We need an electric fixed-wing mapping drone, a flying wing, to sell through our dealers to survey firms. Their crews map quarries, pipelines and forestry from farm tracks and rough fields, so there's never a runway. It lands on stubble and stones, and the camera has to survive every landing. They want 4 hours in the air, a 1.5 kg payload and a take-off mass of no more than 15 kg. The standard payload is a steerable daylight camera that covers everything from the horizon to straight down and stays on one point while the aircraft circles it. Every photo needs a survey-grade satellite position.

Two people should have it flying within 15 minutes of opening the van, and nothing they load may be longer than 1.8 m. Batteries get changed in the field with cold hands, so no special tools. It works in light rain, from -10 to +40 °C, and it must still make headway against a 12 m/s wind. If the main batteries quit, I want at least ten minutes of control left, enough to bring it down safely.

We expect to build about 200 a year. It's a premium product: buyers pay for endurance and for getting it back in one piece. Cost still matters, because at this volume we can't carry expensive tooling or many hours of skilled handwork on each aircraft. Dealers do the repairs, so anything that wears or breaks should come out without cutting the airframe open. How you launch it, land it and build it is up to you.

**Design reasoning**

## What four hours and no runway ask for

My mass tally comes to 16.4 kg, so I size loads for that and not for the 15 kg target.

- **Cruise.** The wing has 3.2 m span and about 1.1 m². At a lift coefficient of 0.8 it flies at √(2 × 161 N / (1.225 × 1.1 × 0.8)) ≈ 17 m/s. I budget 330 W in all, an estimate.
- **Energy.** Two packs give 2 × 22.2 V × 35 Ah = 1,554 Wh, or 4.7 h at 330 W.
- **Launch.** Reaching 19 m/s on a 3 m rail averages 6 g. I design for a 15 g peak, and for the same at canopy opening: 16.4 × 9.81 × 15 / 2 ≈ 1,200 N on each of two hard points.
- **Gusts.** 5 g.

## Getting down, and the other main choices

| Choice | Alternative | Why it loses |
|---|---|---|
| Parachute, landing on the back | Belly slide | The camera hangs 102 mm under the belly. The wing is 84 mm thick, so the camera cannot retract. |
| | Four lift rotors | About 2 kg more on an aircraft already over its mass |
| Propeller in front | Propeller at the tail | Moving 0.55 kg by 750 mm shifts the balance 25 mm aft; the stability margin is about 21 mm. The blades would also sit beside the canopy's exit. |
| Centre section and two panels | Two halves | The joint would cut through camera, electronics and parachute bay. |
| Formed sheet skins | Hand-laid laminate | Lighter, but 1,200 skilled lay-ups a year |

A catapult carriage pushes on two belly studs. For landing, a 2.4 m canopy (4.5 m², drag coefficient 2.2) gives a 5.2 m/s sink rate, like a 1.4 m drop. Its four bridle legs leave through the belly, so the aircraft hangs belly up and the camera, fins and whip antennas stay clear of the ground. The propeller blades fold back along the pod.

## Wings that come off

Each panel carries a bonded 24.9 × 22 mm carbon tube, which slides into a socket that crosses the centre section. A 10 mm pin 208 mm ahead of it sets incidence, and one M4 screw into the pin locks the panel.

- **Gust:** 190 N net at 540 mm gives 103 N·m.
- **Launch:** 1.95 kg × 15 g = 287 N at about 400 mm gives 115 N·m, bending the tube aft.

The weakest section is the 27 × 25 mm socket between the tube ends: 115,000 / 512 mm³ ≈ 225 MPa if it works alone. Whether the bought tube bears that depends on its lay-up and isn't shown yet: the maker's bending strength or a breaking test has to settle it before release, and a thicker wall is the remedy.

Outboard of the tube, about 17% of the lift acts 390 mm out, 55 N·m. Over a 32 mm deep spar with 6 × 2 mm carbon caps that is about 145 MPa.

A 1 mm skin is limp, so a rigid foam lattice with webs at 40 mm pitch backs the panels.

## Pieces and processes at 200 a year

| Pieces | Material | Process | What it asks of the shape |
|---|---|---|---|
| Skins | Polycarbonate, 1 mm | Thermoformed, routed | Separate upper and lower halves, joined by nose strips |
| Bulkheads, longerons, ribs | Plywood, 4 and 6 mm | Laser-cut | Flat, self-locating tabs and slots |
| Belly frame | Plywood, 6 mm | Routed | Rebates for the hatches |
| Hatches, fins, elevons, pod, tips, turret shells | PA12 | Powder printed | Powder outlets in closed hollows |
| Panel cores | Polyurethane foam | Moulded round the frame | Drafted pockets |
| Payload plate | Phenolic laminate, 3 mm | Routed | Flat |
| Rear anchors, launch studs, hub | Aluminium 7075-T6 | Milled or turned | Open tool access |
| Pan housing, fork arms, cradle | Aluminium 6061-T6 | Turned or milled | Bearing seats cut in one set-up |
| Damper plate, fork disc | Aluminium 5052-H32 | Laser-cut | Flat |
| Tubes, spar caps, blades | Carbon | Bought | Stock sections |

Printing and laser cutting need no part-specific tools. Forming and foam moulds are the main tooling.

## Torque at each axis

| Axis | Needed | Available |
|---|---|---|
| Propeller | 70 N static thrust: about 1,490 W at 7,000 rpm, 2.0 N·m | 1.5 rated, 2.2 peak: under a tenth to spare on an estimate, so a thrust stand has to confirm it |
| Elevon | 30 m/s, full deflection, moment coefficient 0.3: 0.31 N·m | 0.4 rated, 1.05 peak |
| Pan | 0.002 kg·m² × 21 rad/s²: 0.04 N·m | 0.1 rated |
| Tilt | 0.0005 kg·m² × 21 rad/s²: 0.01 N·m | 0.05 rated |
| Canopy release | 65 N friction × 11 mm: 0.72 N·m | 1.05 peak |

Servo arm and elevon horn are both 18 mm, so the elevon gets the servo's torque unchanged. The release pin carries only a quarter of the riser's pull, because its leg runs in four falls between two rings. In a 12 m/s wind that is 218 N. One servo can then drop the canopy before it drags the aircraft far.

At 15 g the turning part of the camera unit, about 0.75 kg, loads each of its two 6804 pan bearings with roughly 1.0 kN. Their static rating is about 2.5 kN. The unit hangs on four rubber dampers, and a rubber ring is there to take the shocks before the fork crosses its 2.5 mm gap; a shock test must confirm that.

## Power that outlasts the packs

The packs run in series at 44.4 V. Full power then draws 40 A, within the 60 A connectors; at 22.2 V it would be 80 A. Separate converters make 5, 7.4 and 12 V ahead of the motor's fuse. A 6.6 V, 1.1 Ah cell backs autopilot, servos and radio. Autopilot and servos alone would have 7.3 Wh / 12 W ≈ 36 min, but then the crew could not steer clear of people. The 6 W radio takes about 7 W through its step-up converter: 7.3 Wh / 19 W ≈ 23 min.

An 18-way slip ring carries the turning camera's leads. Wing leads run through conduits in the foam to keyed root plugs. Two hoses join the airspeed probe to its sensor in the right root rib.

## Build it shut, service it through hatches

The centre frame slots together and is bonded into the belly skin. Parachute bay and wiring follow, then the back skin closes the shell. Electronics, servos, camera and parachute go in through hatches and come out the same way. Each battery tray is its own belly hatch, with two thumb screws and two coin-slotted screws.

## Check against the brief

| Target | Verdict |
|---|---|
| 15 kg take-off | **Missed**: 16.4 kg estimated with the 1.3 kg camera unit, 16.6 kg with a full payload; 6.2 kg is battery. Skins and frame must lose 1.6 kg plus the mass of the landing skid, which means a lighter skin and more labour; if that costs too much, would you accept 16.6 kg plus the skid? |
| 4 h | To be tested: 4.7 h calculated; cold will cut it |
| 1.5 kg payload | Met for balance: a 1.5 kg unit in place of the 1.3 kg camera moves it under 1 mm. Strength at 15 g is to be tested |
| Horizon to straight down, all round | **Partly missed**: the travel suffices, 12° above the horizon to 2° past vertical with endless pan, but fins, whips and the propeller disc cut into level views. On the back the fins would meet the stones, so only a camera hung below fin tips and propeller disc would see clear all round; may the aircraft turn to see past them instead? Holding one point while circling is to be tested |
| Photo positions | To be tested: dual-band receiver with event input |
| Camera survives landing | **Missed** until the landing skid is worked out: without it the stop is harder than the 15 g I design for. To be tested with the skid on |
| Pieces under 1.8 m | **Partly missed**: the aircraft meets it, as a panel with its tube is 1.58 m. The 3 m launch rail must come apart, and its joints have to be worked out |
| Ready in 15 min | To be tested |
| Batteries without special tools | Met for tools: fingers and a coin. A trial with cold hands is still to come |
| Rain, -10 to +40 °C | To be tested; the packs have warming foil |
| Headway in 12 m/s | Met by calculation: 5 m/s left |
| Ten minutes on backup | Met by calculation for a warm cell: 23 min for autopilot, servos, parachute release and radio. Not shown at -10 °C: the cell has no warming foil and must still give 19 W × 10 min ≈ 3.2 Wh. If a cold discharge falls short, it needs foil or a larger cell. The motor has no backup, so the aircraft comes down in a glide that the crew can steer, and then under its canopy |
| Repairs without cutting | **Partly missed**: most electronics, servos, motor, fins, parachute and wing tips come out, but skins, spars, nose pod, satellite antenna, pitot mast, airspeed sensor, lamp and the wing-root plugs and sockets are bonded. Two screws hold each tip, because a bonded one would cost the whole panel. The nose pod must be screwed on too, with its thrust joint worked out, and antenna, mast, sensor, lamp and root connectors need screwed seats; a damaged panel can be swapped whole, and so can a damaged centre shell once its units are moved to the new one |
| Cost | Not costed: the moulds have to be priced, and the hours of bonding and wiring counted, before release |

The weak spots are my own trade-offs. Polycarbonate buys cheap labour with mass. The centre skins have no foam behind them and may buckle or dent. The top hatch lies at the crest of the back, and the satellite antenna stands just as high, so both meet the stones first. A screwed-on, yielding plastic skid that stands higher than both must take the knocks: to stop from 5.2 m/s at a steady 15 g, skid and ground must give 5.2² / (2 × 15 × 9.81) ≈ 0.092 m. Its height, mass and drag have to be worked out.

The model below does not have the skid, the lighter skins and frame, the camera hung clear of fins and propeller, the launch rail and its carriage, the screwed-on nose pod or the screwed seats for antenna, mast, sensor, lamp and root connectors yet; its release waits for all of them, or for your yes where I ask for one.

design.py (build123d, millimetres) builds the pieces and their assembly, and ends with product, the parts list, where each made piece names the folder of its shop programs. Part 1 of 4:

FILE: design.py
"""An electric flying wing for aerial survey.

Airframe pieces share the aircraft's datum: x along the span, y aft, z up from the chord plane.
Right is +x. Units, fasteners and flat pieces are built about their own origins.
"""
import math
from bisect import bisect
from functools import cache

from build123d import *


# ---- Wing ----
FLY_HEIGHT = 210  # chord plane over the fin tips
SEAM, SEAM_GAP, KINK, HALF_SPAN = 320, 1, 1415, 1600
ROOT = SEAM + SEAM_GAP
NOSE_Y, SWEEP, NOSE_BLEND = 23, 22.4, 420
WING_ROWS = [  # x, trailing edge, height, depth, length of the lower nose, end of the flat belly
    (0, 670, 60, 24, 62, 420), (160, 654, 58, 24, 56, 420), (320, 602, 52, 24, 46, 416),
    (450, 546, 43, 22, 56, 340), (600, 495, 30, 17, 72, 290), (700, 483, 24, 14.5, 74, 295),
    (800, 492, 20, 13, 72, 317), (900, 514, 18, 12, 70, 345), (1050, 554, 15.5, 11, 66, 390),
    (KINK, 652, 11, 9.5, 56, 515)]
UPPER_SHAPE = (2.6, 1.0, -3.6, 1.0)  # reflexed upper side, a polynomial in the chord fraction
TIP_ROWS = [(1500, 513, 675, 0.8), (1570, 559, 692, 0.6), (HALF_SPAN, 581, 688, 0.45)]  # x, leading and trailing edge, thickness ratio
SKIN = 1.0
BOND = 0.1
LINING, OVERLAY = SKIN + BOND, 1.5 + BOND
CHORD_STEPS = 32
TRIM_R, HATCH_GAP = 2.5, 0.5
THROUGH = (-100, 100)
NOSE_LAP = 12  # of the strips that bridge the leading edge's seam
NOSE_STRIPS = {"centre": ((20, 316), 2.4), "inner": ((325, 683), 2.8), "middle": ((683, 1041), 4.4), "outer": ((1041, 1398), 6)}  # span, nose wall

BELLY = -WING_ROWS[0][3]
FLOOR, FLOOR_T, HATCH_T = BELLY + LINING, 6, 3
DECK, HATCH_Z = FLOOR + FLOOR_T, BELLY + BOND
LEDGE_Z = HATCH_Z + HATCH_T
WEB, HEAVY_WEB, SLOT_PLAY = 4, 6, 0.2
INNER_X, LONGERON_X = SEAM - WEB, 124
JOINER_AT, JOINER_D, JOINER_BORE, JOINER_X, SOCKET_D = (350, 3), 24.9, 22, (60, 727), 27
FRONT_Y, MAIN_Y, REAR_Y = 104, JOINER_AT[0] - SOCKET_D / 2, 406
AFT_FACE = REAR_Y + HEAVY_WEB
TAB_Z, HIGH_TAB_Z, LAP_Z = (-8, 8), (21, 31), 22
TRAY_Z, TRAY_T, TRAY_TABS, TRAY_OPENING = -2, 4, [(150, 175), (260, 285)], 96
PIN_AT, PIN_D, LOCK_X, LOCK_SEAT_Z = (142, 3), 10, 306, 12  # incidence pin and wing lock
ROOT_PLUG_AT, ROOT_PLUG_SIZE = (318, 8), (10, 22)
T_NUTS = {3: (4.2, 9, 3.5), 4: (5.5, 11, 3.8)}  # barrel, flange, barrel length

# ---- Belly ----
BATTERY_HATCH, BATTERY_OPENING = ((135, 297), (109, 325)), ((139, 293), (129, 307))
BATTERY_AT, CELL_D, PACK_WIDTH, PACK_FOOT, TRAY_WALL_H = (216, 202), 21.5, 145, 129.4, 16
CELL_TIERS = [(0, 6), (-1.5, 8), (-1, 7)]  # first cell and count; the upper tiers reach forward to balance the aircraft
PACK_PLUG_AT = (215, 271, 28)
CELL_R, CELL_RISE = CELL_D / 2 + 0.2, CELL_D * math.sin(math.radians(60))
PACK_HEIGHT, TRAY_WALLS = 2 * (CELL_R + CELL_RISE) + 0.1, (150, 138)
STRAP_Y, STRAP_W, STRAP_T, CLIP_SEAT = (152, 252), 20, 0.8, 2
HATCH_SCREW_X, FRONT_SCREW_Y, REAR_SCREW_Y = (155, 276), 119, 316
PAYLOAD_HATCH, PAYLOAD_OPENING = ((-118, 118), (109, 319)), ((-106, 106), (129, 301))
PAYLOAD_FRONT, PAYLOAD_REAR = (76, FRONT_SCREW_Y), (106, 311)
BATTERY_VENT, PAYLOAD_VENT = ((-250, -187), (119, 125)), ((-102, -71), (136, 143))
SINK_AT, SINK_SIZE, SINK_BASE, SINK_FIN = (-224, 365), (142, 76), 3, 2
SINK_SCREWS = [(x, y) for x in (-64, 64) for y in (-21, 29)]
RADIO_SCREWS = [(-33, 7), (33, 7)]
SINK_GROOVE, SINK_GROOVES = 3.2, [x for x in range(-57, 58, 6) if abs(x) != RADIO_SCREWS[1][0]]
RADIO_OPENING = ((-274, -174), (350, 393))
COVER_PLATE, COVER_OPENING, COVER_T = ((-100, 100), (320, 412)), ((-78, 78), (348, REAR_Y)), 1
COVER_SCREWS = [(x, y) for x in (-91, 91) for y in (345, 395)]
ANTENNA_PLATE, ANTENNA_AT, WHIP_LENGTH = ((180, 282), (432, 540)), (231, 484), 69
JACK_BODY, JACK_THREAD, JACK_PANEL, SMA_D, SMA_MATE = 9, 11, 3.5, 6.35, 4.5  # the whip seats on the jack's end face
ANTENNA_OPENING, ANTENNA_SCREWS = ((191, 271), (443, 529)), [(x, y) for x in (187, 275) for y in (439, 533)]
SWITCH_AT, SWITCH_RISE, SWITCH_FAIRING = (217, 69), 1.5, ((197, 237), (60, 104))
DRAIN_AT, BAY_DRAIN_AT, PANEL_VENTS, VENT_D = (57, 52), (303, 128), [(495, 361), (1397, 550)], 5
CHUTE_FRONT, CHUTE_SHOULDER, CHUTE_REAR, CHUTE_HALF, CHUTE_NECK = 417, 445, 598, 136, 50
CHUTE_HINGE, CHUTE_SWING, CHUTE_PIN_D, KNUCKLE_R = (590, -12), 182, 4, 4  # the open hatch lies on the trailing edge
SPINE_HALF, HATCH_RIB, HATCH_RIB_REAR, HATCH_RIB_Z = 26, 2.5, 550, CHUTE_HINGE[1] + KNUCKLE_R
LEG_NOTCHES, LANYARD_AT = [((55, 75), (554, 560)), ((119, 125), (412, 422.5))], (436, -14)
BAY_TOP, BAY_DRAFT = 46, 5  # the bay's walls lean in by this much up to that height
BLOCK_FRONT, BLOCK_Z, BLOCK_SEAT_Z, BLOCK_SCREWS = 566, (-3.5, 5), 8, [(36, 573), (-36, 573)]
PILOT_AT, PILOT_SIZE, STOW_Z = (48, 462), (76, 58, 15), -19.5  # folded pilot chute
RING_SPOTS, RING_D, RING_WIRE = [(-22, 470), (-52, 470)], 22, 4  # bridle's ring, riser's ring
CANOPY_DROP = 160
FRONT_ANCHOR_AT, FRONT_LEG_X, LEG_HOLE_D = (118, 14), 121, 6
ANCHOR_X, ANCHOR_REACH, ANCHOR_PIN_Z, ANCHOR_BASE = 155, 18, 15, 4
ANCHOR_PLATE, ANCHOR_HEIGHT = ((-19, 19), (-22, 21)), 26
ANCHOR_LUGS = [(ANCHOR_PLATE[0], (9, 21)), (ANCHOR_PLATE[0], (-22, -9.5))]  # for the pin and the stud
ANCHOR_PIN_D, ANCHOR_SLOT = 5.99, (5, 11)  # slot: width, floor
FAIRLEAD_X, FAIRLEAD_D = 13, 7  # one to each side of the stud; the bridle takes the inboard one
ANCHOR_BOLTS = [(-14, -5), (-6, 4.5), (6, 4.5), (14, -5)]
ANCHOR_Y = AFT_FACE + ANCHOR_REACH
RELEASE_X, RELEASE_Z, RELEASE_CRANK, RELEASE_SWING = 188, 19.5, 11, 27
RELEASE_THROW = RELEASE_CRANK * math.sin(math.radians(RELEASE_SWING))
LATCH_Z, LATCH_REACH = -14.5, 31
LATCH_HUB_D, LATCH_SCREWS, LATCH_SEAT = 14, [(0, -5), (0, 5)], 12
FIN_X, FIN_ROWS = 310, [(0, 408, 600, 12), (-FLY_HEIGHT, 496, 590, 8)]  # z, leading and trailing edge, thickness
FIN_TONGUE, FIN_TONGUE_TOP, FIN_SCREW_Y, FIN_SOCKET_WALL = ((-4, 4), (448, 508)), 4, 478, 5.5

# ---- Upper side ----
TOP_HATCH, TOP_OPENING, TOP_LEDGE = ((-112, 112), (113, 324)), ((-104, 104), (121, 316)), ((-122, 122), (105, 331))
TOP_SCREWS = [(x, y) for x in (-103, -34, 34, 103) for y in (122, 315)] + [(x, y) for x in (-103, 103) for y in (170, 218.5, 267)]
GASKET_T, GASKET_GAP, GASKET_BAND = 1.5, 1, (-0.7, -3.7)  # free and fitted thickness; edges, from the hatch's
SERVICE_COVER, SERVICE_OPENING = ((131, 232), (391, 461)), ((137, 226), (412.5, 444))
SERVICE_SCREWS = [(x, y) for x in (146, 218) for y in (398, 454)]
GNSS_AT, GNSS_Z = (0, 376), 50.5

RIB_X, NOSE_RIB_X = (450, 576, 730, 890), (1060, 1230)
HINGE_SWEEP, SPAR_ROOT_Y, SPAR_LENGTH, CAP_T = 15, 200, 1110, 2
ELEVON_X, HINGE_ROOT_Y = (1046, 1371), 476
HINGE_LENGTH = (ELEVON_X[1] - ELEVON_X[0]) / math.cos(math.radians(HINGE_SWEEP))
COVE, COVER_FRONT, END_RIB, FRAME_REAR = -7, -53, 10, 12  # square to the hinge line
TAIL_RIB_X = (ELEVON_X[0] - WEB, ELEVON_X[1])
SERVO_BAY, BAY_SCREWS, BAY_BAR_Z = (-49, -12), [(u, -30) for u in (12, 125, 220, 310)], -4
SERVO_ALONG, ROD_LENGTH, PUSHROD, ARM_LENGTH, ELEVON_SWING = 92, 39, 18, 18, 25
FITTING, FITTING_HOLE = ((530, 580), (232, 294)), (558, 281)
TIP_SPIGOT, TIP_WALLS, SPAR_START = 14, (3.3, 3.3, 1.5, 1.4, 1.8, 2.3), 1
TIP_SCREWS = [(1408, 495), (1408, 575)]  # through the lower skin into the tip's spigot
HINGE_PIN_D, HINGE_BORE, HINGE_PIN_LENGTH, HINGE_PIN_OUT = 3, 3.06, 20, 5
HINGE_SEAT_DEPTH, PIN_SLOT, KEEPER_ALONG = HINGE_PIN_OUT + 0.5, (10, 33), HINGE_PIN_LENGTH - HINGE_PIN_OUT + 2.2
HINGE_ENDS = [(0, 1), (HINGE_LENGTH, -1)]  # place along the hinge, way into the elevon
KEEPER_SPOTS, SLOT_FLOOR = [(end + way * KEEPER_ALONG, 0) for end, way in HINGE_ENDS], -1.7
MAST_HEIGHT, PITOT_DROP = 26, 21
AIRSPEED_AT, AIRSPEED_SIZE = (272, 10), (22, 16)  # in the root rib
RIB_HOLES = {450: (150, 198, 400), 576: (195, 238), 730: (250, 282, 385), 890: (300, 328, 394, 424),
             1060: (368,), 1230: (422,)}  # for lightness and the foam
WING_LEAD = [(360, 318, 8), (452, 319, 6), (578, 322, 3), (732, 325, 3), (892, 394, 3), (1040, 441, 3)]
FITTING_LEAD = [(360, 272, 8), (452, 276, 6), (540, 281, 4)]
WING_LEAD_D, FITTING_LEAD_D, ROOT_ROOM = 7, 10, ((ROOT, 372), (254, 332))
BOX_X, BOX_WEBS, BOX_WEB_T, BOX_SLEEVE_D = (RIB_X[1] + WEB, RIB_X[2]), 5, 3, 27.5  # joiner box
FOAM_END, FOAM_CHORD, FOAM_HOLE_X, FOAM_HOLE_D = 1380, 0.85, (390, 515, 810, 975, 1145, 1310), 6  # the holes are in the spar's web
FOAM_PITCH, FOAM_WALL, FOAM_CORNER, FOAM_DRAFT = 40, 6, 3, 1  # the skins span 35 mm at most
PROBE_D, PROBE_LENGTH, PROBE_BACK, STATIC_HOLES_AT, MAST_SPIGOT = 4, 66, 4, 48, 10

# ---- Wing servo: shaft along z, case lying in x ----
SERVO_CASE, SERVO_HEIGHT, SERVO_LUG_T = ((-7, 23), (-5, 5)), 34, 1.5
SERVO_HOLES = [(-2.5, -37.5), (18.5, -37.5), (18.5, 3.5)]
SPLINE_D, SPLINE_FLAT, SPLINE_TOP, ARM_Z = 5, 2.1, 4.5, (3.5, 5.5)
MOUNT_BACK, SHOE_BACK, MOUNT_PLATE, MOUNT_SCREW, MOUNT_EAR_T = 6.5, 8.1, ((-10, 26), (-42, 0)), (30.6, -2.3), 2
HORN_ALONG, HORN_HOLE = SERVO_ALONG + sum(ARM_Z) / 2, 2.06
LATCH_Y = REAR_Y - SHOE_BACK

# ---- Nose ----
POD_ROWS = [(-94, 29.5, 29.5), (-76, 30.5, 30.5), (-58, 30.5, 30.5), (-40, 30.5, 30.5), (-22, 30.5, 30.5), (-4, 30.7, 30.5),
            (13, 34, 30.3), (28, 45, 29.7), (44, 45, 28), (60, 38, 25.5), (74, 28, 22.5)]  # y, half width, half height
POD_D, POD_BORE, DUCT_D, DUCT_BORE, POD_SLOT_Y = 61, 56, 36, 32, -60
POD_TAIL_Y, POD_TAIL_R = 72.5, 20  # the tail's plan, a rounded right angle; it ends in a land of 0.8 or more that glue fairs in
MOTOR_Y, MOTOR_D, MOTOR_LENGTH, MOTOR_SHAFT, MOTOR_PCD = -48, 49, 64, 8, 30  # motor face: four M4 on a 30 circle
FIREWALL_T, FIREWALL_BORE, FIREWALL_THREAD, FIREWALL_VENT_R, FIREWALL_VENT_D = 8, 14, 7, 19.5, 11
PHASE_NOTCH, PHASE_R = ((-36, -17), (-8, 8)), 22.8  # the motor's leads pass outside its mounting face
PROP_Y, PIVOT_R, HUB_T, HUB_D, HUB_ARM, BLADE_ROOT = -132, 50, 10, 30, 12, 8
BLADE_FOLD = 90  # folded, the blades lie along the pod, lower than the back and short of the leading edge
HUB_BORE, PIVOT_HOLE, PROP_POSE = MOTOR_SHAFT + 0.02, 3.1, 2
HUB_REACH, HUB_SLOT_R, HUB_SLOT = PIVOT_R + 5.5, PIVOT_R - HUB_T / 2 - 0.05, BLADE_ROOT + 0.1
BLADE_ROWS = [(56, 7, 6, 30), (63, 13, 5.5, 36), (73, 21, 4.6, 34), (90, 27, 4, 28), (112, 29, 3.4, 23), (140, 27, 2.8, 19),
              (166, 23, 2.2, 16), (186, 16, 1.7, 14), (197, 10, 1.3, 13), (203, 4, 1, 13)]  # 16 x 12 inch: radius, chord, thickness, pitch angle

TURRET_Y, BALL_Z, BALL_R, BALL_HALF, BALL_EDGE_R, BALL_WALL, TILT_POSE = 216, -72, 54, 35, 46.5, 1.8, 12
WINDOW_D, BEZEL_D, BEZEL_Z = 47, 52, 50
FORK_D, CHEEK_X, CHEEK_WALL, DISC_Z = 118, 36, 1.5, (-16.5, -13.5)
COLLAR_D, COLLAR_Z, WELL_HOLE, WELL_D, WELL_BORE, WELL_ROOF = 130, -28, 127, 126.7, 123, (-5, -3)
SNUBBER, SNUBBER_Z = (62.6, 70, 3), 1  # rubber ring round the pan housing: bore, outside, thickness
DAMPER_SPOTS, DAMPER_Z, LID_T = [(x, y) for x in (-35.5, 35.5) for y in (-35.5, 35.5)], (26, 34), 2
LID_Z = DAMPER_Z[1] + LID_T
LEAD_HOLE_D, LEAD_HOLES = 7, [(0, 19), (0, -19)]  # encoder and motor leads
PAN_BEARING, TILT_BEARING = (20, 23.8, 32, 7), (12, 14.9, 21, 5)  # 6804 and 6801: bore, inner ring, outside, width
PAN_BEARING_Z, PAN_MOTOR_Z, PAN_NUT_T, RETAINER_T = -4, (15, 23), 4, 1.5
RETAINER_Z = PAN_BEARING_Z + 2 * PAN_BEARING[3]
HOUSING_STEP_Z = RETAINER_Z - 0.3  # the outer rings stand proud of it, so the retainer clamps them
RETAINER_SCREW_R, LID_SCREW_R, SLIP_RING_SCREW_R, HOUSING_THREAD = 20, 28, 9, 5.5
FLANGE_SCREW_R, FLANGE_TOP, CABLE_HOLE_Z, CABLE_HOLE_D = 17, -7.5, -10.5, 4
ARM_W, ARM_T, ARM_BOSS, ARM_SCREW_Y, ARM_THREAD, CHEEK_SCREW = 44, 7, 15, 15, 6.5, (50, 14)
DOWEL_D, DOWEL_PRESS, DOWEL_SLIP, ARM_DOWEL_Y, ARM_DOWEL_DEPTH = 3, 2.99, 3.02, 8, 6
DOWEL_SLOT = 5  # length of the slot for each arm's second dowel
TILT_RANGE, STOP_R, STOP_GROOVE = (-12, 92), 36, (5, 2.5)  # under the horizon; groove: width, depth
WEIGHT_D, WEIGHT_T, WEIGHT_Z = 22, 6, -49  # balances the lens
ARM_RISE = DISC_Z[0] - BALL_Z
TILT_BEARING_Z, TILT_MOTOR_Z = 1.5, (8.5, 14.5)
ARM_BORES = [(38, TILT_MOTOR_Z[0]), (35, TILT_BEARING_Z + TILT_BEARING[3]), (TILT_BEARING[2] + 0.02, TILT_BEARING_Z), (18, 0)]  # diameter, floor
TRUNNION_END, TRUNNION_FLAT, TRUNNION_FLAT_END, TRUNNION_BORE = -11, 5, -4, 6
CRADLE_SIZE, CRADLE_T, CRADLE_WINDOW, CRADLE_SET_X, CRADLE_BORE = (65, 54), 20, ((-21.4, 21.4), (-21, 21.4)), 28.7, 12.03
CRADLE_LEAD_X, CRADLE_LEAD_D = 21.5, 7
SHELL_SCREWS, CAMERA_SCREW_X, CAMERA_SIDE = [(x, y) for x in (-27, 27) for y in (-22, 22)], 10, 42

# ---- Electrics ----
BOARD_AT, BOARD_SIZE, BOARD_T, SPACER = (0, 139), (190, 62), 1.6, 5
BOARD_Z = TRAY_Z + TRAY_T + SPACER
BOARD_HOLES = [(-90, -8), (-90, 26), (-33, 20), (50, -14), (90, -8), (90, 26)]
POWER_SOCKETS = [(-77, 16), (-77, -4), (-48, -6)]  # left pack, right pack, motor controller
XT60_PITCH, XT60_PIN = 7.2, 4.5
XH_PITCH = 2.5
HEADERS = {"Avionics": (6, [(81, 19)]), "Switch": (5, [(-33, -5)]), "Rail": (4, [(81, 1.5)]), "Backup": (3, [(63, -11)]),
           "Supply": (2, [(72, -11), (81, -11)])}  # ways, places; no plug fits a header of another voltage
RECEIVER_AT, RECEIVER_HOLES = (80, TURRET_Y), [(x, y) for x in (-19, 19) for y in (-31, 31)]
AUTOPILOT_AT, BEACON_AT, PAD_SIZE, PAD_T = (0, 298), (-84, 225), (60, 38), 3
CONTROLLER_AT, CONTROLLER_EARS = (-86, 232), [(-42, 7), (42, 7)]

# ---- Turned profiles: diameter, z ----
FIREWALL_PROFILE = [(55, 0), (55.8, 0.4), (55.8, FIREWALL_T - 0.4), (55, FIREWALL_T)]
SPINNER_D, SPINNER_LENGTH, SPINNER_LAND, SPINNER_NOSE_R, SPINNER_THREAD = 24, 19, 6, 7, 9
HATCH_SCREW_HEAD, THUMB_SCREW_HEAD = [(18, 0), (18, 1.6), (16, 2.6)], [(13, 0), (14, 0.5), (14, 9), (12, 10)]
THUMB_NECK = (7, 1.5, 6.5)  # diameter, from, to: for fingers, and for the launch carriage's front forks
SCREW_SHANK = [(3, -8), (4, -7.5), (4, -2.7), (3.2, -2.7), (3.2, 0)]  # M4; the relief takes a DIN 6799 clip
STUD_PROFILE = [(8.2, -12.3), (10, -11.4), (10, -2.3), (8, -2.3), (8, 0), (15, 0), (15, 13.4), (13.8, 14)]  # M10
STUD_NECK, STUD_FLATS = (9, 3, 11), 13  # neck: diameter, from, to
SPOOL_PROFILE = [(11, -5.5), (11.9, -5), (11.9, 0), (20, 0), (20, 5.6), (19.2, 6)]  # front anchor
SPOOL_NECK, SPOOL_BORE, SPOOL_WASHER = (9, 1.4, 4.6), 4.5, (4.3, 20, 1.2)
COIN_SLOT = (2.2, 1.2)  # width, depth
TOMMY_HOLE = (2.5, 15)  # diameter, height
TOMMY_FACE = (4, 4.8)  # spot face at each mouth, alike for balance: diameter, distance from the axis
PIN_COLLAR_D, PIN_FLATS = 16, 12
PIN_PROFILE = [(21, 0), (22, 0.5), (22, 2), (PIN_COLLAR_D, 2), (PIN_COLLAR_D, 5.4), (PIN_COLLAR_D - 0.8, 5.8),
               (PIN_D - 0.1, 5.8), (PIN_D - 0.1, 28), (PIN_D - 2.1, 30)]
PIN_BACK = ROOT + WEB + PIN_PROFILE[2][1]
BOLT_LENGTH = round(RELEASE_X - RELEASE_THROW - ANCHOR_X + ANCHOR_LUGS[0][0][1], 1)
BOLT_PROFILE = [(8.4, -3.6), (9, -3.3), (9, -1.6), (3.5, -1.6), (3.5, 1.6), (9, 1.6), (9, 7.9), (5.93, 7.9),
                (5.93, BOLT_LENGTH - 0.6), (4.75, BOLT_LENGTH)]
HOUSING_PROFILE = [(37, -6.5), (38, -6), (38, 0), (61, 0), (62, 0.5), (62, DAMPER_Z[1] - 0.3), (61.4, DAMPER_Z[1])]
HOUSING_BORE = [(29, -6.5), (29, PAN_BEARING_Z), (32.02, PAN_BEARING_Z), (32.02, HOUSING_STEP_Z - 0.3), (32.62, HOUSING_STEP_Z),
                (48, HOUSING_STEP_Z), (48, PAN_MOTOR_Z[0]), (50.04, PAN_MOTOR_Z[0]), (50.04, DAMPER_Z[1] - 0.4), (50.84, DAMPER_Z[1])]
SHAFT_THREAD = (24, 27.5)  # M18 x 1
SHAFT_PROFILE = [(17.4, -15.5), (18, -15.2), (18, DISC_Z[1]), (44, DISC_Z[1]), (44, FLANGE_TOP), (23, FLANGE_TOP), (23, PAN_BEARING_Z),
                 (20.01, PAN_BEARING_Z), (20.01, 22), (19.2, 22.4), (16.6, 22.4), (16.6, SHAFT_THREAD[0]), (18, SHAFT_THREAD[0]),
                 (18, SHAFT_THREAD[1] - 0.6), (16.8, SHAFT_THREAD[1])]
SHAFT_BORE = [(13.5, -15.5), (13.5, 6), (6, 6), (6, 12), (13.5, 12), (13.5, SHAFT_THREAD[1])]
SLEEVE = (20.1, 23, PAN_MOTOR_Z[0] - RETAINER_Z)  # bore, outside, length
MOTOR_TRUNNION_TOP, ENCODER_TRUNNION_TOP = TILT_MOTOR_Z[1], TILT_MOTOR_Z[0] + 2.5

# ---- Standard fasteners: head diameter, head height, key ----
CAP_HEADS = {2: (3.8, 2, 1.5), 3: (5.5, 3, 2.5), 4: (7, 4, 3)}
BUTTON_HEADS = {2.5: (4.7, 1.4, 1.5), 3: (5.7, 1.65, 2), 4: (7.6, 2.2, 2.5)}
LOCK_NUTS = {3: (5.5, 2.4, 4), 4: (7, 3.2, 5)}  # across flats, hexagon, height


# ---- The wing's surface ----
def steps(first, last, count):
    return [first + (last - first) * k / count for k in range(count + 1)]


def fair_curve(rows, column):
    """A cubic spline along the span through one column of the rows, level at its first row."""
    xs, vs = [r[0] for r in rows], [r[column] for r in rows]
    rates = [(b - a) / (q - p) for a, b, p, q in zip(vs, vs[1:], xs, xs[1:])]
    slopes = [0, *rates]
    for _ in range(30):
        for i in range(1, len(rates)):
            a, b = xs[i] - xs[i - 1], xs[i + 1] - xs[i]
            slopes[i] = (3 * (b * rates[i - 1] + a * rates[i]) - b * slopes[i - 1] - a * slopes[i + 1]) / (2 * (a + b))

    def value(x):
        x = max(abs(x), xs[0])
        k = min(bisect(xs, x), len(rates)) - 1
        h = xs[k + 1] - xs[k]
        t = (x - xs[k]) / h
        return (1 - t) ** 2 * ((1 + 2 * t) * vs[k] + t * h * slopes[k]) + t * t * ((3 - 2 * t) * vs[k + 1] + (t - 1) * h * slopes[k + 1])

    return value


trailing, crown, lower_nose, flat_end = (fair_curve(WING_ROWS, column) for column in (1, 2, 4, 5))
keel = fair_curve(WING_ROWS[2:], 3)


def leading(x):
    return NOSE_Y + math.tan(math.radians(SWEEP)) * (math.hypot(x, NOSE_BLEND) - NOSE_BLEND)


def aerofoil(x, t, side, inset=0):
    """y and z of the upper (1) or lower (-1) side at the chord fraction t squared, inset below the surface."""
    if inset:
        y, z = aerofoil(x, t, side)
        if t in (0, 1):
            return (y, z - side * inset) if t else (y + inset, z)
        (y0, z0), (y1, z1) = aerofoil(x, 0.999 * t, side), aerofoil(x, min(1.001 * t, 1), side)
        rate = side * inset / math.hypot(y1 - y0, z1 - z0)
        return y + rate * (z1 - z0), z - rate * (y1 - y0)
    u = t * t
    y = leading(x) + u * (trailing(x) - leading(x))
    if side > 0:
        return y, crown(x) * t * (1 - u) * sum(c * u ** k for k, c in enumerate(UPPER_SHAPE)) + SKIN * u
    nose = max(0, 1 - (y - leading(x)) / lower_nose(x))
    tail = max(0, (y - flat_end(x)) / (trailing(x) - flat_end(x)))
    return y, -keel(x) * math.sqrt(1 - nose ** 3) * (1 - tail ** 2 * (1.7 - 0.7 * tail)) - SKIN * tail ** 2


def height(x, y, side, inset=0):
    low, high = 0, 1
    for _ in range(20):
        t = (low + high) / 2
        found, z = aerofoil(x, t, side, inset)
        low, high = (t, high) if found < y else (low, t)
    return z


def tangent_plane(x, y, side):
    """The plane that touches the skin over x, y; its z points outward."""
    slope_x = (height(x + 1, y, side) - height(x - 1, y, side)) / 2
    slope_y = (height(x, y + 1, side) - height(x, y - 1, side)) / 2
    return Plane((x, y, height(x, y, side)), (1, 0, slope_x), Vector(-slope_x, -slope_y, 1) * side)


def fair_edge(points):
    return Edge.make_spline([Vector(p) for p in points], parameters=list(range(len(points))))


def side_points(x, side, inset=0, last=CHORD_STEPS):
    return [(x, *aerofoil(x, k / CHORD_STEPS, side, inset)) for k in range(last + 1)]


def between(first, second):
    """The closed outline between two fair curves."""
    ends = [Edge.make_line(first[k], second[k]) for k in (-1, 0) if math.dist(first[k], second[k]) > 1e-6]
    return Wire([fair_edge(first), ends[0], fair_edge(second), *ends[1:]])


def stations(span):
    return steps(*span, max(4, round((span[1] - span[0]) / 45)))


@cache
def layer(span, side, outer=0, inner=SKIN):
    """One side of the wing between two depths below its surface."""
    return Solid.make_loft([between(side_points(x, side, outer), side_points(x, side, inner)) for x in stations(span)])


@cache
def core(span, inset):
    """The wing as a solid, inset all round."""
    last = CHORD_STEPS - (inset > 0)
    return Solid.make_loft([between(side_points(x, 1, inset, last), side_points(x, -1, inset, last)) for x in stations(span)])


CENTRE, PANEL, ELEVON_BAY = (-SEAM, SEAM), (ROOT, KINK), (ELEVON_X[0] - 20, ELEVON_X[1] + 20)


# ---- Sketches ----
def patch(xs, ys, r=0, grow=0):
    with BuildSketch() as sketch:
        with Locations((sum(xs) / 2, sum(ys) / 2)):
            Rectangle(abs(xs[1] - xs[0]) + 2 * grow, abs(ys[1] - ys[0]) + 2 * grow)
        if r:
            fillet(sketch.vertices(), r + grow)
    return sketch.sketch


def centred(width, length, r=0, at=(0, 0)):
    return patch((at[0] - width / 2, at[0] + width / 2), (at[1] - length / 2, at[1] + length / 2), r)


def figure(corners, r=0):
    with BuildSketch() as sketch:
        with BuildLine():
            Polyline(*corners, close=True)
        make_face()
        if r:
            fillet(sketch.vertices(), r)
    return sketch.sketch


def discs(d, spots=((0, 0),)):
    with BuildSketch() as sketch:
        with Locations(*spots):
            Circle(d / 2)
    return sketch.sketch


def grown(face, by):
    """A level face, enlarged with round corners and turned to look up."""
    larger = Face(face.outer_wire().offset_2d(by))
    return larger if larger.normal_at().Z > 0 else -larger


def ring_of(r, count, start=0):
    return [(r * math.cos(a), r * math.sin(a)) for a in (math.radians(start + 360 * k / count) for k in range(count))]


def both_sides(*spots):
    return [(side * x, y) for side in (1, -1) for x, y in spots]


def sided(area, side):
    return tuple(side * x for x in area[0]), area[1]


def hinge_y(x, aft=0):
    sweep = math.radians(HINGE_SWEEP)
    return HINGE_ROOT_Y + (x - ELEVON_X[0]) * math.tan(sweep) + aft / math.cos(sweep)


def spar_y(x):
    return SPAR_ROOT_Y + (x - ROOT - WEB) * math.tan(math.radians(HINGE_SWEEP))


def swept(front, rear, grow=0, r=0, span=ELEVON_X):
    """A strip along the elevon hinge with chordwise ends."""
    x0, x1 = span[0] - grow, span[1] + grow
    return figure([(x, hinge_y(x, v)) for x, v in ((x0, front), (x1, front), (x1, rear), (x0, rear))], r)


def chute_outline(grow, rear, r=TRIM_R):
    half = [(CHUTE_HALF + grow, CHUTE_FRONT - grow), (CHUTE_HALF + grow, CHUTE_SHOULDER),
            (CHUTE_NECK + grow, CHUTE_HINGE[0] - 8 + grow / 2), (CHUTE_NECK + grow, rear)]
    return figure(half + [(-x, y) for x, y in reversed(half)], r)


def nose_band(span, lap):
    """The plan of the leading edge, as far as lap behind it."""
    return Face(between(*([(x, leading(x) + aft) for x in stations(span)] for aft in (-5, lap))))


def double_d(d, flats):
    return discs(d) & centred(flats, 2 * d)


def spline_socket():
    with BuildSketch() as sketch:
        Circle(SPLINE_D / 2)
        Rectangle(2 * SPLINE_FLAT, 2 * SPLINE_D, mode=Mode.INTERSECT)
    return sketch.sketch


# ---- Features of the part that is being built ----
def pad(sketch, z0, z1, on=Plane.XY, mode=Mode.ADD):
    return extrude(on.offset(z0) * sketch, z1 - z0, dir=on.z_dir, mode=mode)


def pocket(sketch, z0=THROUGH[0], z1=THROUGH[1], on=Plane.XY):
    pad(sketch, z0, z1, on, Mode.SUBTRACT)


def trim_to(sketch, on=Plane.XY):
    pad(sketch, *THROUGH, on, Mode.INTERSECT)


def boss(d, z0, z1, spots=((0, 0),), on=Plane.XY):
    pad(discs(d, spots), z0, z1, on)


def bore(d, z0=THROUGH[0], z1=THROUGH[1], spots=((0, 0),), on=Plane.XY):
    pocket(discs(d, spots), z0, z1, on)


def turned(outside, inside=0):
    """Revolves a profile of (diameter, z) about z; inside is a bore's diameter or its profile."""
    if not isinstance(inside, list):
        inside = [(inside, outside[0][1]), (inside, outside[-1][1])]
    revolve(Plane.XZ * figure([(d / 2, z) for d, z in outside + inside[::-1]]), Axis.Z)


def neck(d, z0, z1):
    pocket(discs(4 * d) - discs(d), z0, z1)


def conduit(d, points):
    for a, b in zip(points, points[1:]):
        bore(d, -1, math.dist(a, b) + 1, on=Plane(a, z_dir=Vector(b) - Vector(a)))


def hand(side):
    if side < 0:
        mirror(about=Plane.YZ, mode=Mode.REPLACE)


# ---- Datum planes ----
HINGE = Plane(Pos(ELEVON_X[0], HINGE_ROOT_Y) * Rot(0, 0, HINGE_SWEEP))  # x along the hinge, y aft
HINGE_END = Plane(HINGE.origin, HINGE.y_dir, HINGE.x_dir)  # x aft, y up, z along the hinge
SPAR = Plane((ROOT + WEB, SPAR_ROOT_Y, 0), HINGE.x_dir, -HINGE.y_dir).offset(-HEAVY_WEB / 2)
FRONT_WALL, MAIN_WALL, REAR_WALL = (Plane.XZ.offset(-y) for y in (FRONT_Y, MAIN_Y, AFT_FACE))
SWITCH_SEAT, ANTENNA_SEAT = tangent_plane(*SWITCH_AT, -1), round(height(*ANTENNA_AT, -1) - 3, 1)
BELLY_HATCHES = (BATTERY_HATCH, sided(BATTERY_HATCH, -1), PAYLOAD_HATCH)
BATTERY_FRONT_SPOTS = both_sides(*[(x, FRONT_SCREW_Y) for x in HATCH_SCREW_X])
THUMB_SPOTS = both_sides(*[(x, REAR_SCREW_Y) for x in HATCH_SCREW_X]) + both_sides(PAYLOAD_FRONT)
M4_SPOTS = BATTERY_FRONT_SPOTS + THUMB_SPOTS + both_sides(PAYLOAD_REAR)
SINK_SPOTS = [(SINK_AT[0] + x, SINK_AT[1] + y) for x, y in SINK_SCREWS]
M3_SPOTS = SINK_SPOTS + COVER_SCREWS
FRAME_HOLES = both_sides((FRONT_LEG_X, FRONT_ANCHOR_AT[0])) + [BAY_DRAIN_AT]
TRAY_SPOTS = [(at[0] + x, at[1] + y) for at, holes in ((BOARD_AT, BOARD_HOLES), (RECEIVER_AT, RECEIVER_HOLES)) for x, y in holes]
CONTROLLER_SPOTS = [(CONTROLLER_AT[0] + x, CONTROLLER_AT[1] + y) for y, x in CONTROLLER_EARS]
ANCHOR_SPOTS = [(side * ANCHOR_X + x, z) for side in (1, -1) for x, z in ANCHOR_BOLTS]


# ---- Skins ----
def duct_notch(depth):
    return patch((-DUCT_D / 2, DUCT_D / 2), (NOSE_Y - 4, NOSE_Y + depth - HATCH_GAP), 2, HATCH_GAP)


def belly_openings():
    hatches = [patch(*area, 4, HATCH_GAP) for area in BELLY_HATCHES]
    hatches[-1] += centred(2 * FRONT_LEG_X + LEG_HOLE_D + 1, LEG_HOLE_D + 1, TRIM_R, (0, FRONT_ANCHOR_AT[0]))
    fins = [Pos(side * FIN_X, 0) * patch(*FIN_TONGUE, 2, HATCH_GAP) for side in (1, -1)]
    studs = [Pos(side * ANCHOR_X, ANCHOR_Y) * (discs(16) + patch((0, -side * (FAIRLEAD_X + FAIRLEAD_D / 2)), (-FAIRLEAD_D / 2, FAIRLEAD_D / 2), 3))
             for side in (1, -1)]
    return [*hatches, *fins, *studs, patch(*RADIO_OPENING, 4), patch(*COVER_OPENING, 4), chute_outline(HATCH_GAP, CHUTE_REAR + HATCH_GAP),
            *(patch(*sided(ANTENNA_OPENING, side), 6) for side in (1, -1)),
            discs(5, M3_SPOTS + both_sides(*ANTENNA_SCREWS)), discs(6, [DRAIN_AT]), discs(VENT_D, [BAY_DRAIN_AT]),
            duct_notch(21), discs(12.8, [tuple(SWITCH_SEAT.offset(SWITCH_RISE).origin)[:2]])]


def back_openings():
    return [patch(*TOP_HATCH, 6, HATCH_GAP), discs(9, both_sides((LOCK_X, PIN_AT[0])) + [GNSS_AT]),
            *(patch(*sided(SERVICE_OPENING, side), TRIM_R) for side in (1, -1)),
            discs(5, both_sides(*SERVICE_SCREWS)), discs(7, both_sides((FIN_X, FIN_SCREW_Y)) + BLOCK_SCREWS), duct_notch(13)]


def panel_openings(side):
    if side > 0:
        return [HINGE * centred(8, 27, TRIM_R, (HORN_ALONG, -ROD_LENGTH)), swept(COVE, 90, r=TRIM_R)]
    return [discs(12, [FITTING_HOLE]), discs(VENT_D, PANEL_VENTS), discs(2.6, TIP_SCREWS), swept(COVER_FRONT, 90, r=TRIM_R)]


def skin(span, side, openings, wing=1):
    with BuildPart() as shell:
        add(layer(span, side))
        pocket(Sketch([face for opening in openings for face in opening.faces()]))
        hand(wing)
    return shell.part


def switch_seat(inset):
    """A flat-topped boss that is formed in the belly."""
    return Solid.make_cone(16 - inset, 12 - inset / 2, 6.5, SWITCH_SEAT.offset(SWITCH_RISE - inset - 6.5))


def make_belly_skin():
    with BuildPart() as seat:
        add(switch_seat(0))
        add(core((180, 260), SKIN / 2), mode=Mode.SUBTRACT)
    with BuildPart() as shell:
        add(skin(CENTRE, -1, belly_openings()[:-1]))
        add(seat.part)
        add(switch_seat(SKIN), mode=Mode.SUBTRACT)
        pocket(belly_openings()[-1])
    return shell.part


def make_back_skin():
    return skin(CENTRE, 1, back_openings())


def make_upper_skin(side):
    return skin(PANEL, 1, panel_openings(1), side)


def make_lower_skin(side):
    return skin(PANEL, -1, panel_openings(-1), side)


def make_nose_strip(length, side):
    """Glued into the lower skin, it locates the upper one and laps both"""
    span, wall = NOSE_STRIPS[length]
    inside = core(CENTRE if span[0] < SEAM else PANEL, LINING)
    with BuildPart() as strip:
        add(inside)
        trim_to(nose_band(span, NOSE_LAP))
        add(Pos(0, wall) * inside, mode=Mode.SUBTRACT)
        hand(side)
    return strip.part


def make_switch_fairing():
    with BuildPart() as fairing:
        add(layer((170, 290), -1, -OVERLAY, -BOND))
        trim_to(patch(*SWITCH_FAIRING, 14))
        bore(29, -10, 10, on=SWITCH_SEAT)
    return fairing.part


# ---- Centre frame ----
def web_edge(plane, thick, places, side, inset=LINING):
    """Points of an upright web's edge that keep both of its faces under the skin."""
    faces = [[plane.from_local_coords((s, 0, w)) for w in (0, thick)] for s in places]
    return [(s, side * min(abs(height(p.X, p.Y, side, inset)) for p in pair)) for s, pair in zip(places, faces)]


def wall_outline(plane, thick, first, last, floor):
    top = web_edge(plane, thick, steps(first, last, 16), 1)
    with BuildSketch() as sketch:
        with BuildLine():
            add(fair_edge(top))
            Polyline(top[0], (first, floor), (last, floor), top[-1])
        make_face()
    return sketch.sketch


def rib_outline(x, tail=None):
    nose = leading(x + WEB) + LINING
    tail = tail or trailing(x + WEB) - 0.1 * (trailing(x) - nose)
    places = [nose + t * t for t in steps(math.sqrt(3), math.sqrt(tail - nose), 28)]
    return Face(between(*(web_edge(Plane.YZ.offset(x), WEB, places, side) for side in (-1, 1))))


def rib_hole(x, y, rim=8):
    top, bottom = height(x, y, 1, LINING), height(x, y, -1, LINING)
    return discs(min(round(top - bottom - 2 * rim), 40), [(y, round((top + bottom) / 2))])


def slot(xs, ys):
    return patch(xs, ys, grow=SLOT_PLAY / 2)


def frame_rebates():
    return [patch(*area, 4, HATCH_GAP) for area in BELLY_HATCHES]


def frame_openings():
    areas = (BATTERY_OPENING, sided(BATTERY_OPENING, -1), PAYLOAD_OPENING, RADIO_OPENING)
    return [*(patch(*area, 4) for area in areas), patch(*BATTERY_VENT, TRIM_R)]


def frame_outline():
    (left, right), (notch, _) = COVER_OPENING
    with BuildSketch() as sketch:
        add(patch((-INNER_X, INNER_X), (FRONT_Y, REAR_Y)))
        add(patch((left, right), (notch, AFT_FACE), 4), mode=Mode.SUBTRACT)
    return sketch.sketch


def make_belly_frame():
    with BuildPart() as frame:
        pad(frame_outline(), FLOOR, DECK)
        for rebate in frame_rebates():
            pocket(rebate, FLOOR, LEDGE_Z)
        for opening in frame_openings():
            pocket(opening)
        bore(T_NUTS[4][0], spots=M4_SPOTS)
        bore(T_NUTS[3][0], spots=M3_SPOTS)
        bore(LEG_HOLE_D, spots=FRAME_HOLES)
    return frame.part


def make_front_bulkhead():
    with BuildPart() as wall:
        with BuildSketch():
            add(wall_outline(FRONT_WALL, WEB, -INNER_X, INNER_X, FLOOR + 0.2))
            add(patch((-SEAM, SEAM), TAB_Z))
            for side in (1, -1):
                add(slot((side * LONGERON_X, side * (LONGERON_X + HEAVY_WEB)), TAB_Z), mode=Mode.SUBTRACT)
        extrude(amount=WEB)
        bore(DUCT_D + SLOT_PLAY)
        bore(30, spots=both_sides((60, 20)))  # cooling air
        for spot in both_sides((SWITCH_AT[0], 5)):
            pocket(centred(80, 28, 12, spot))  # air for the packs, and the way to the switch's nut
    return wall.part


def make_main_bulkhead():
    with BuildPart() as wall:
        with BuildSketch():
            add(wall_outline(MAIN_WALL, WEB, -INNER_X, INNER_X, DECK))
            add(patch((-SEAM, SEAM), HIGH_TAB_Z))
            for side in (1, -1):
                add(slot((side * LONGERON_X, side * (LONGERON_X + HEAVY_WEB)), (BELLY, LAP_Z)), mode=Mode.SUBTRACT)
        extrude(amount=WEB)
        bore(16, spots=[(0, 29), *both_sides((24, 29), (60, 29))])  # leads
    return wall.part


def make_rear_bulkhead():
    with BuildPart() as wall:
        with BuildSketch():
            add(wall_outline(REAR_WALL, HEAVY_WEB, -INNER_X, INNER_X, FLOOR))
            add(patch((-SEAM, SEAM), TAB_Z))
            for side in (1, -1):
                for zs in (TAB_Z, HIGH_TAB_Z):
                    add(patch((side * LONGERON_X, side * (LONGERON_X + HEAVY_WEB)), zs, grow=SLOT_PLAY), mode=Mode.SUBTRACT)
        extrude(amount=HEAVY_WEB)
        bore(4.5, spots=ANCHOR_SPOTS)
        bore(16, spots=both_sides((ANTENNA_AT[0], -3)))  # antenna and release leads
    return wall.part


def make_longeron():
    with BuildPart() as wall:
        with BuildSketch():
            add(wall_outline(Plane.YZ.offset(LONGERON_X), HEAVY_WEB, FRONT_Y, REAR_Y, DECK))
            add(patch((FRONT_Y - WEB, AFT_FACE), TAB_Z))
            add(patch((MAIN_Y, AFT_FACE), HIGH_TAB_Z))
            add(slot((MAIN_Y - WEB, MAIN_Y), (LAP_Z, THROUGH[1])), mode=Mode.SUBTRACT)
            for tab in TRAY_TABS:
                add(patch(tab, (TRAY_Z, TRAY_Z + TRAY_T), grow=0.15), mode=Mode.SUBTRACT)
        extrude(amount=HEAVY_WEB)
        bore(SOCKET_D + SLOT_PLAY, spots=[JOINER_AT])
        bore(26, spots=[(155, 30), (205, 30), (255, 29)])  # battery lead, air
        bore(SPOOL_PROFILE[1][0] + SLOT_PLAY, spots=[FRONT_ANCHOR_AT])
        bore(12, spots=[ROOT_PLUG_AT])
        bore(22, spots=[(386, 6)])  # radio leads
    return wall.part


def make_joint_rib():
    with BuildPart() as rib:
        with BuildSketch():
            add(rib_outline(INNER_X))
            for ys, zs in (((FRONT_Y - WEB, FRONT_Y), TAB_Z), ((MAIN_Y - WEB, MAIN_Y), HIGH_TAB_Z), ((REAR_Y, AFT_FACE), TAB_Z)):
                add(slot(ys, zs), mode=Mode.SUBTRACT)
        extrude(amount=WEB)
        bore(SOCKET_D + SLOT_PLAY, spots=[JOINER_AT])
        bore(PIN_D + 5 + SLOT_PLAY, spots=[PIN_AT])
        pocket(centred(*(size + SLOT_PLAY for size in ROOT_PLUG_SIZE), at=ROOT_PLUG_AT))
    return rib.part


def make_avionics_tray():
    with BuildPart() as tray:
        with BuildSketch():
            add(patch((-LONGERON_X, LONGERON_X), (FRONT_Y, MAIN_Y - WEB)))
            for tab in TRAY_TABS:
                add(patch((-LONGERON_X - HEAVY_WEB, LONGERON_X + HEAVY_WEB), tab))
        extrude(amount=TRAY_T)
        pocket(centred(TRAY_OPENING, TRAY_OPENING, 8, (0, TURRET_Y)))
        for spot in both_sides((LONGERON_X, FRONT_ANCHOR_AT[0])):
            pocket(centred(16, 16, 3, spot))  # the bridle's front legs
        bore(T_NUTS[3][0], spots=TRAY_SPOTS + CONTROLLER_SPOTS)
        pocket(centred(20, 12, 3, (-76, 177)))  # the controller's supply plug
        bore(10, spots=[(-92, 290)])  # throttle lead
    return tray.part


def make_lock_block():
    """Takes the incidence pin, which lies along x through the origin; the lock screw goes down its tube."""
    half, seat = INNER_X - LOCK_X, LOCK_SEAT_Z - PIN_AT[1]
    with BuildPart() as block:
        pad(centred(2 * half, 28, 2), -12, 14)
        boss(12, 14, 38)
        boss(PIN_D + 5, half, half + WEB, on=Plane.YZ)
        bore(PIN_D + 0.2, on=Plane.YZ)
        chamfer(block.edges().filter_by(GeomType.CIRCLE).group_by(Axis.X)[-1], 0.6)
        bore(8.4, seat)
        bore(4.4, 0)
    return block.part


def make_fin_socket(wing):
    inboard, outboard = FIN_TONGUE[0][0] - FIN_SOCKET_WALL, INNER_X - FIN_X
    plane, places = Plane.YZ.offset(FIN_X + inboard), steps(FIN_TONGUE[1][0] - 8, FIN_TONGUE[1][1] + 8, 6)
    with BuildPart() as socket:
        pad(Face(between(*(web_edge(plane, outboard - inboard, places, side) for side in (-1, 1)))), inboard, outboard, Plane.YZ)
        pocket(patch(*FIN_TONGUE, 2, 0.2), z1=FIN_TONGUE_TOP)
        bore(3.4, spots=[(0, FIN_SCREW_Y)])
        bore(6.5, FIN_TONGUE_TOP + 5, spots=[(0, FIN_SCREW_Y)])
        hand(wing)
    return socket.part


def streamline(z, nose, tail, thick, edge=0.5):
    """A symmetrical section that lies level at z."""
    ts = steps(0, 1, 12)
    sides = [[(side * (1.3 * (thick - edge) * t * (1 - t * t) + edge * t * t), nose + (tail - nose) * t * t, z) for t in ts] for side in (1, -1)]
    return Face(between(*sides))


def fin_section(z, wall=0):
    share = (z - FIN_ROWS[0][0]) / (FIN_ROWS[1][0] - FIN_ROWS[0][0])
    _, nose, tail, thick = (a + share * (b - a) for a, b in zip(*FIN_ROWS))
    return streamline(z, nose + 4 * wall, tail - 14 * wall, thick - 2 * wall)


def make_fin():
    root = web_edge(Plane.YZ.offset(FIN_X - 5), 0, steps(FIN_ROWS[0][1] - 2, FIN_ROWS[0][2] + 2, 12), -1, -BOND)
    with BuildPart() as fin:
        loft([fin_section(z) for z, *_ in FIN_ROWS])
        pocket(Face(between(root, [(y, 5) for y, _ in root])), on=Plane.YZ)
        pad(patch(*FIN_TONGUE, 2), BELLY - 1, FIN_TONGUE_TOP)
        chamfer(fin.edges().group_by(Axis.Z)[-1], 0.8)
        loft([fin_section(z, 1.1) for z in (BELLY - 6, 2 - FLY_HEIGHT)], mode=Mode.SUBTRACT)
        bore(4.5, BELLY - 8, spots=[(0, FIN_SCREW_Y + y) for y in (-18, 18)])  # powder outlets
        bore(4, FIN_TONGUE_TOP - 8, spots=[(0, FIN_SCREW_Y)])
    return fin.part

# ---- Hatches and belly fittings ----
def make_battery_tray(side):
    """The belly hatch is the floor of the battery's tray."""
    middle, rear = BATTERY_AT[0], BATTERY_AT[1] + TRAY_WALLS[1] / 2
    with BuildPart() as tray:
        pad(patch(*BATTERY_HATCH, 4), HATCH_Z, LEDGE_Z)
        pad(centred(*TRAY_WALLS, 3, BATTERY_AT), LEDGE_Z, LEDGE_Z + TRAY_WALL_H)
        chamfer(tray.edges().group_by(Axis.Z)[-1], 0.5)
        for x in steps(middle - 60, middle + 60, 3):  # gussets against the launch
            pad(figure([(rear, LEDGE_Z), (rear + 19, LEDGE_Z), (rear, LEDGE_Z + TRAY_WALL_H - 1)]), x - 1.5, x + 1.5, Plane.YZ)
        pocket(centred(PACK_WIDTH + 0.6, PACK_FOOT + 0.6, 0.8, BATTERY_AT), LEDGE_Z)
        for y in STRAP_Y:  # each strap passes under the side walls
            pocket(centred(TRAY_WALLS[0] + 4, STRAP_W + 1, at=(middle, y)), LEDGE_Z - STRAP_T - 0.3, LEDGE_Z)
        bore(5, spots=[(x, y) for x in HATCH_SCREW_X for y in (FRONT_SCREW_Y, REAR_SCREW_Y)])
        for x in HATCH_SCREW_X:  # for the clips that keep the thumb screws
            pocket(centred(17, 9, 4, (x + math.copysign(4, middle - x), REAR_SCREW_Y)), HATCH_Z + CLIP_SEAT)
        hand(side)
        if side < 0:
            pocket(patch(*BATTERY_VENT, TRIM_R))
    return tray.part


def make_battery_strap():
    """As drawn tight round the pack and the tray's side walls"""
    def bight(t):
        half = [(TRAY_WALLS[0] / 2 + t, -t), (TRAY_WALLS[0] / 2 + t, TRAY_WALL_H), (PACK_WIDTH / 2 + t, PACK_HEIGHT + t)]
        return figure(half + [(-x, z) for x, z in reversed(half)])

    with BuildPart() as strap:
        pad(bight(STRAP_T) - bight(0), -STRAP_W / 2, STRAP_W / 2, Plane.XZ)
        pad(centred(16, STRAP_W + 5, 2), PACK_HEIGHT, PACK_HEIGHT + 3.5)  # buckle
    return strap.part


def make_payload_plate():
    with BuildPart() as plate:
        pad(patch(*PAYLOAD_HATCH, 4), 0, HATCH_T)
        bore(WELL_HOLE, spots=[(0, TURRET_Y)])
        bore(4.5, spots=both_sides(PAYLOAD_FRONT, PAYLOAD_REAR))
        pocket(patch(*PAYLOAD_VENT, TRIM_R))
    return plate.part


def make_latch_cover():
    with BuildPart() as cover:
        pad(patch(*COVER_PLATE, 4), 0, COVER_T)
        bore(3.4, spots=COVER_SCREWS)
        bore(LATCH_HUB_D + 1, spots=[(0, LATCH_Y)])
    return cover.part


def make_heat_sink():
    """Its back lies on z = 0 and its fins hang in the airstream."""
    with BuildPart() as sink:
        pad(centred(*SINK_SIZE, 4), -SINK_BASE - SINK_FIN, 0)
        with BuildSketch(Plane.XY.offset(-SINK_BASE)):
            with Locations(*[(x, 0) for x in SINK_GROOVES]):
                Rectangle(SINK_GROOVE, 2 * SINK_SIZE[1])
        extrude(amount=-SINK_FIN, mode=Mode.SUBTRACT)
        bore(3.4, spots=SINK_SCREWS)
        bore(3, spots=RADIO_SCREWS)
    return sink.part


def make_hatch_screw():
    with BuildPart() as screw:
        turned(SCREW_SHANK + HATCH_SCREW_HEAD)
        pocket(centred(30, COIN_SLOT[0]), HATCH_SCREW_HEAD[-1][1] - COIN_SLOT[1])
    return screw.part


def make_thumb_screw():
    with BuildPart() as screw:
        turned(SCREW_SHANK + THUMB_SCREW_HEAD)
        neck(*THUMB_NECK)
        pocket(centred(30, COIN_SLOT[0]), THUMB_SCREW_HEAD[-1][1] - COIN_SLOT[1])
    return screw.part


def overlay(span, side, outline, screws):
    """A plate that lies on the skin, with level seats for its screws."""
    with BuildPart() as plate:
        add(layer(span, side, -OVERLAY, -BOND))
        trim_to(patch(*outline, 4))
        for spot in screws:
            seat = tangent_plane(*spot, side)
            boss(8, 1, 1.8, on=seat)
            bore(3.6, -5, 5, on=seat)
    return plate.part


def make_antenna_plate(side):
    with BuildPart() as plate:
        add(overlay((170, 290), -1, ANTENNA_PLATE, ANTENNA_SCREWS))
        boss(16, ANTENNA_SEAT, ANTENNA_SEAT + JACK_PANEL + 3, [ANTENNA_AT])
        pocket(centred(JACK_BODY + 0.3, JACK_BODY + 0.3, 1, ANTENNA_AT), ANTENNA_SEAT + JACK_PANEL)  # keeps the jack from turning
        bore(6.6, spots=[ANTENNA_AT])  # SMA bulkhead jack
        hand(side)
    return plate.part


def make_service_cover(side):
    """Over a rear anchor, and on the right over the canopy release too"""
    with BuildPart() as cover:
        add(overlay((120, 240), 1, SERVICE_COVER, SERVICE_SCREWS))
        hand(side)
    return cover.part


def make_service_boss():
    """Glued under the skin"""
    with BuildPart() as nut_boss:
        turned([(9, -6), (9, -1.5), (14, -1.5), (14, 0)], 4)
    return nut_boss.part


def make_top_hatch():
    with BuildPart() as doubler:
        add(layer((-130, 130), 1, SKIN / 2, 1.6))
        trim_to(patch(*TOP_OPENING, 16, -9))
    with BuildPart() as hatch:
        add(layer((-130, 130), 1))
        trim_to(patch(*TOP_HATCH, 6))
        add(doubler.part)
        for spot in TOP_SCREWS:
            seat = tangent_plane(*spot, 1)
            boss(9, -LINING, 0.5, on=seat)
            bore(3.4, -5, 5, on=seat)
    return hatch.part


def ledge(span, side, outline, opening, screws, depth, wing=1):
    """A ribbed frame inside an opening of the skin, with bosses for inserts"""
    with BuildPart() as rib:
        add(layer(span, side, LINING + 1, LINING + depth))
        trim_to(patch(*opening, 6, 2.5))
    with BuildPart() as frame:
        add(layer(span, side, LINING, LINING + 2))
        trim_to(patch(*outline, 6))
        add(rib.part)
        pocket(patch(*opening, 6))
        for spot in screws:
            seat = tangent_plane(*spot, side)
            boss(11, -8.6, -LINING - 0.5, on=seat)
            if side > 0:
                boss(8, -7, -LINING, on=seat)
            bore(4, -12, 0, on=seat)
        hand(wing)
    return frame.part


def gasket_band(outer, inner, play=0):
    with BuildPart() as band:
        add(layer((-130, 130), 1, outer, inner))
        trim_to(patch(*TOP_HATCH, 6, GASKET_BAND[0] + play) - patch(*TOP_HATCH, 6, GASKET_BAND[1] - play))
    return band.part


def make_hatch_gasket():
    """Drawn at its free thickness; the hatch squeezes it by a third"""
    return gasket_band(SKIN, SKIN + GASKET_T)


def make_hatch_ledge():
    with BuildPart() as frame:
        add(ledge((-130, 130), 1, TOP_LEDGE, TOP_OPENING, TOP_SCREWS, 8))
        add(gasket_band(0, SKIN + GASKET_GAP, 0.3), mode=Mode.SUBTRACT)
    return frame.part


def make_antenna_ledge(side):
    return ledge((170, 290), -1, ANTENNA_PLATE, ANTENNA_OPENING, ANTENNA_SCREWS, 5.6, side)


def make_antenna_seat():
    """Levels the satellite antenna on the back"""
    with BuildPart() as seat:
        loft([Plane.XY.offset(z) * discs(d, [GNSS_AT]) for d, z in ((66, GNSS_Z - 14), (52, GNSS_Z))])
        add(core((-50, 50), -BOND), mode=Mode.SUBTRACT)
        bore(36, spots=[GNSS_AT])
    return seat.part


# ---- Recovery ----
CHUTE_SPAN = (-160, 160)


# Latch and spring throw the hatch into the airstream, which lays it back on the tail. Its lanyard drags the bag out of the
# tapered bay, and the pilot chute draws the canopy from the bag. Four legs of 0.7 m meet in a ring square under the centre of
# gravity, so the aircraft comes down level on its back. Three are spliced to that ring; the right rear one is rove through it
# and the riser's ring in four falls and ends on the release bolt, which so bears a quarter of the pull and drops the whole riser.
SPRING_WIRE, SPRING_COIL_R, SPRING_HALF, SPRING_TURNS = 1.2, 3, 13, 19.5
SPRING_TIPS = [(0.7 - SPRING_HALF, -SPRING_COIL_R, 10), (SPRING_HALF - 0.7, SPRING_COIL_R, 13)]  # on the hatch, on the block
SPRING_REACH = SPRING_COIL_R + SPRING_WIRE / 2


def chute_plan(grow, front=0, rear=CHUTE_HINGE[0]):
    return chute_outline(grow, CHUTE_HINGE[0], 1) & patch(CHUTE_SPAN, (front, rear))


def canopy_room(grow):
    """The bay, which widens toward its mouth."""
    with BuildPart() as room:
        loft([Plane.XY.offset(z) * chute_plan(by, rear=BLOCK_FRONT + 2 + by) for z, by in ((BELLY - 1, grow), (BAY_TOP, grow - BAY_DRAFT))], ruled=True)
    return room.part


def block_outline(grow=0):
    return patch((-CHUTE_NECK, CHUTE_NECK), (BLOCK_FRONT, CHUTE_REAR), 2, grow)


def make_parachute_bay():
    with BuildPart() as flange:
        add(layer(CHUTE_SPAN, -1, -1, LINING + 1.6))
        trim_to(chute_outline(4.5, CHUTE_REAR + 6))
        for side in (1, -1):
            pocket(Pos(side * ANCHOR_X, AFT_FACE) * patch(ANCHOR_PLATE[0], (0, ANCHOR_HEIGHT), grow=0.4))
    with BuildPart() as bay:
        add(canopy_room(-2))
        pad(chute_plan(-2, BLOCK_FRONT - 6), BELLY, BAY_TOP)
        add(flange.part)
        pad(block_outline(4), BELLY, BAY_TOP)
        add(core(CHUTE_SPAN, LINING), mode=Mode.INTERSECT)
        add(canopy_room(-4), mode=Mode.SUBTRACT)
        pocket(chute_plan(-4, BLOCK_FRONT - 14), z1=BLOCK_Z[0])
        pocket(block_outline(0.3), z1=BLOCK_Z[1])
        bore(LEG_HOLE_D, z1=HATCH_RIB_Z + 5, spots=both_sides((FRONT_LEG_X + 1, CHUTE_FRONT + 3.5)))
        bore(3.4, spots=BLOCK_SCREWS)
        bore(6.5, BLOCK_SEAT_Z, spots=BLOCK_SCREWS)
    return bay.part
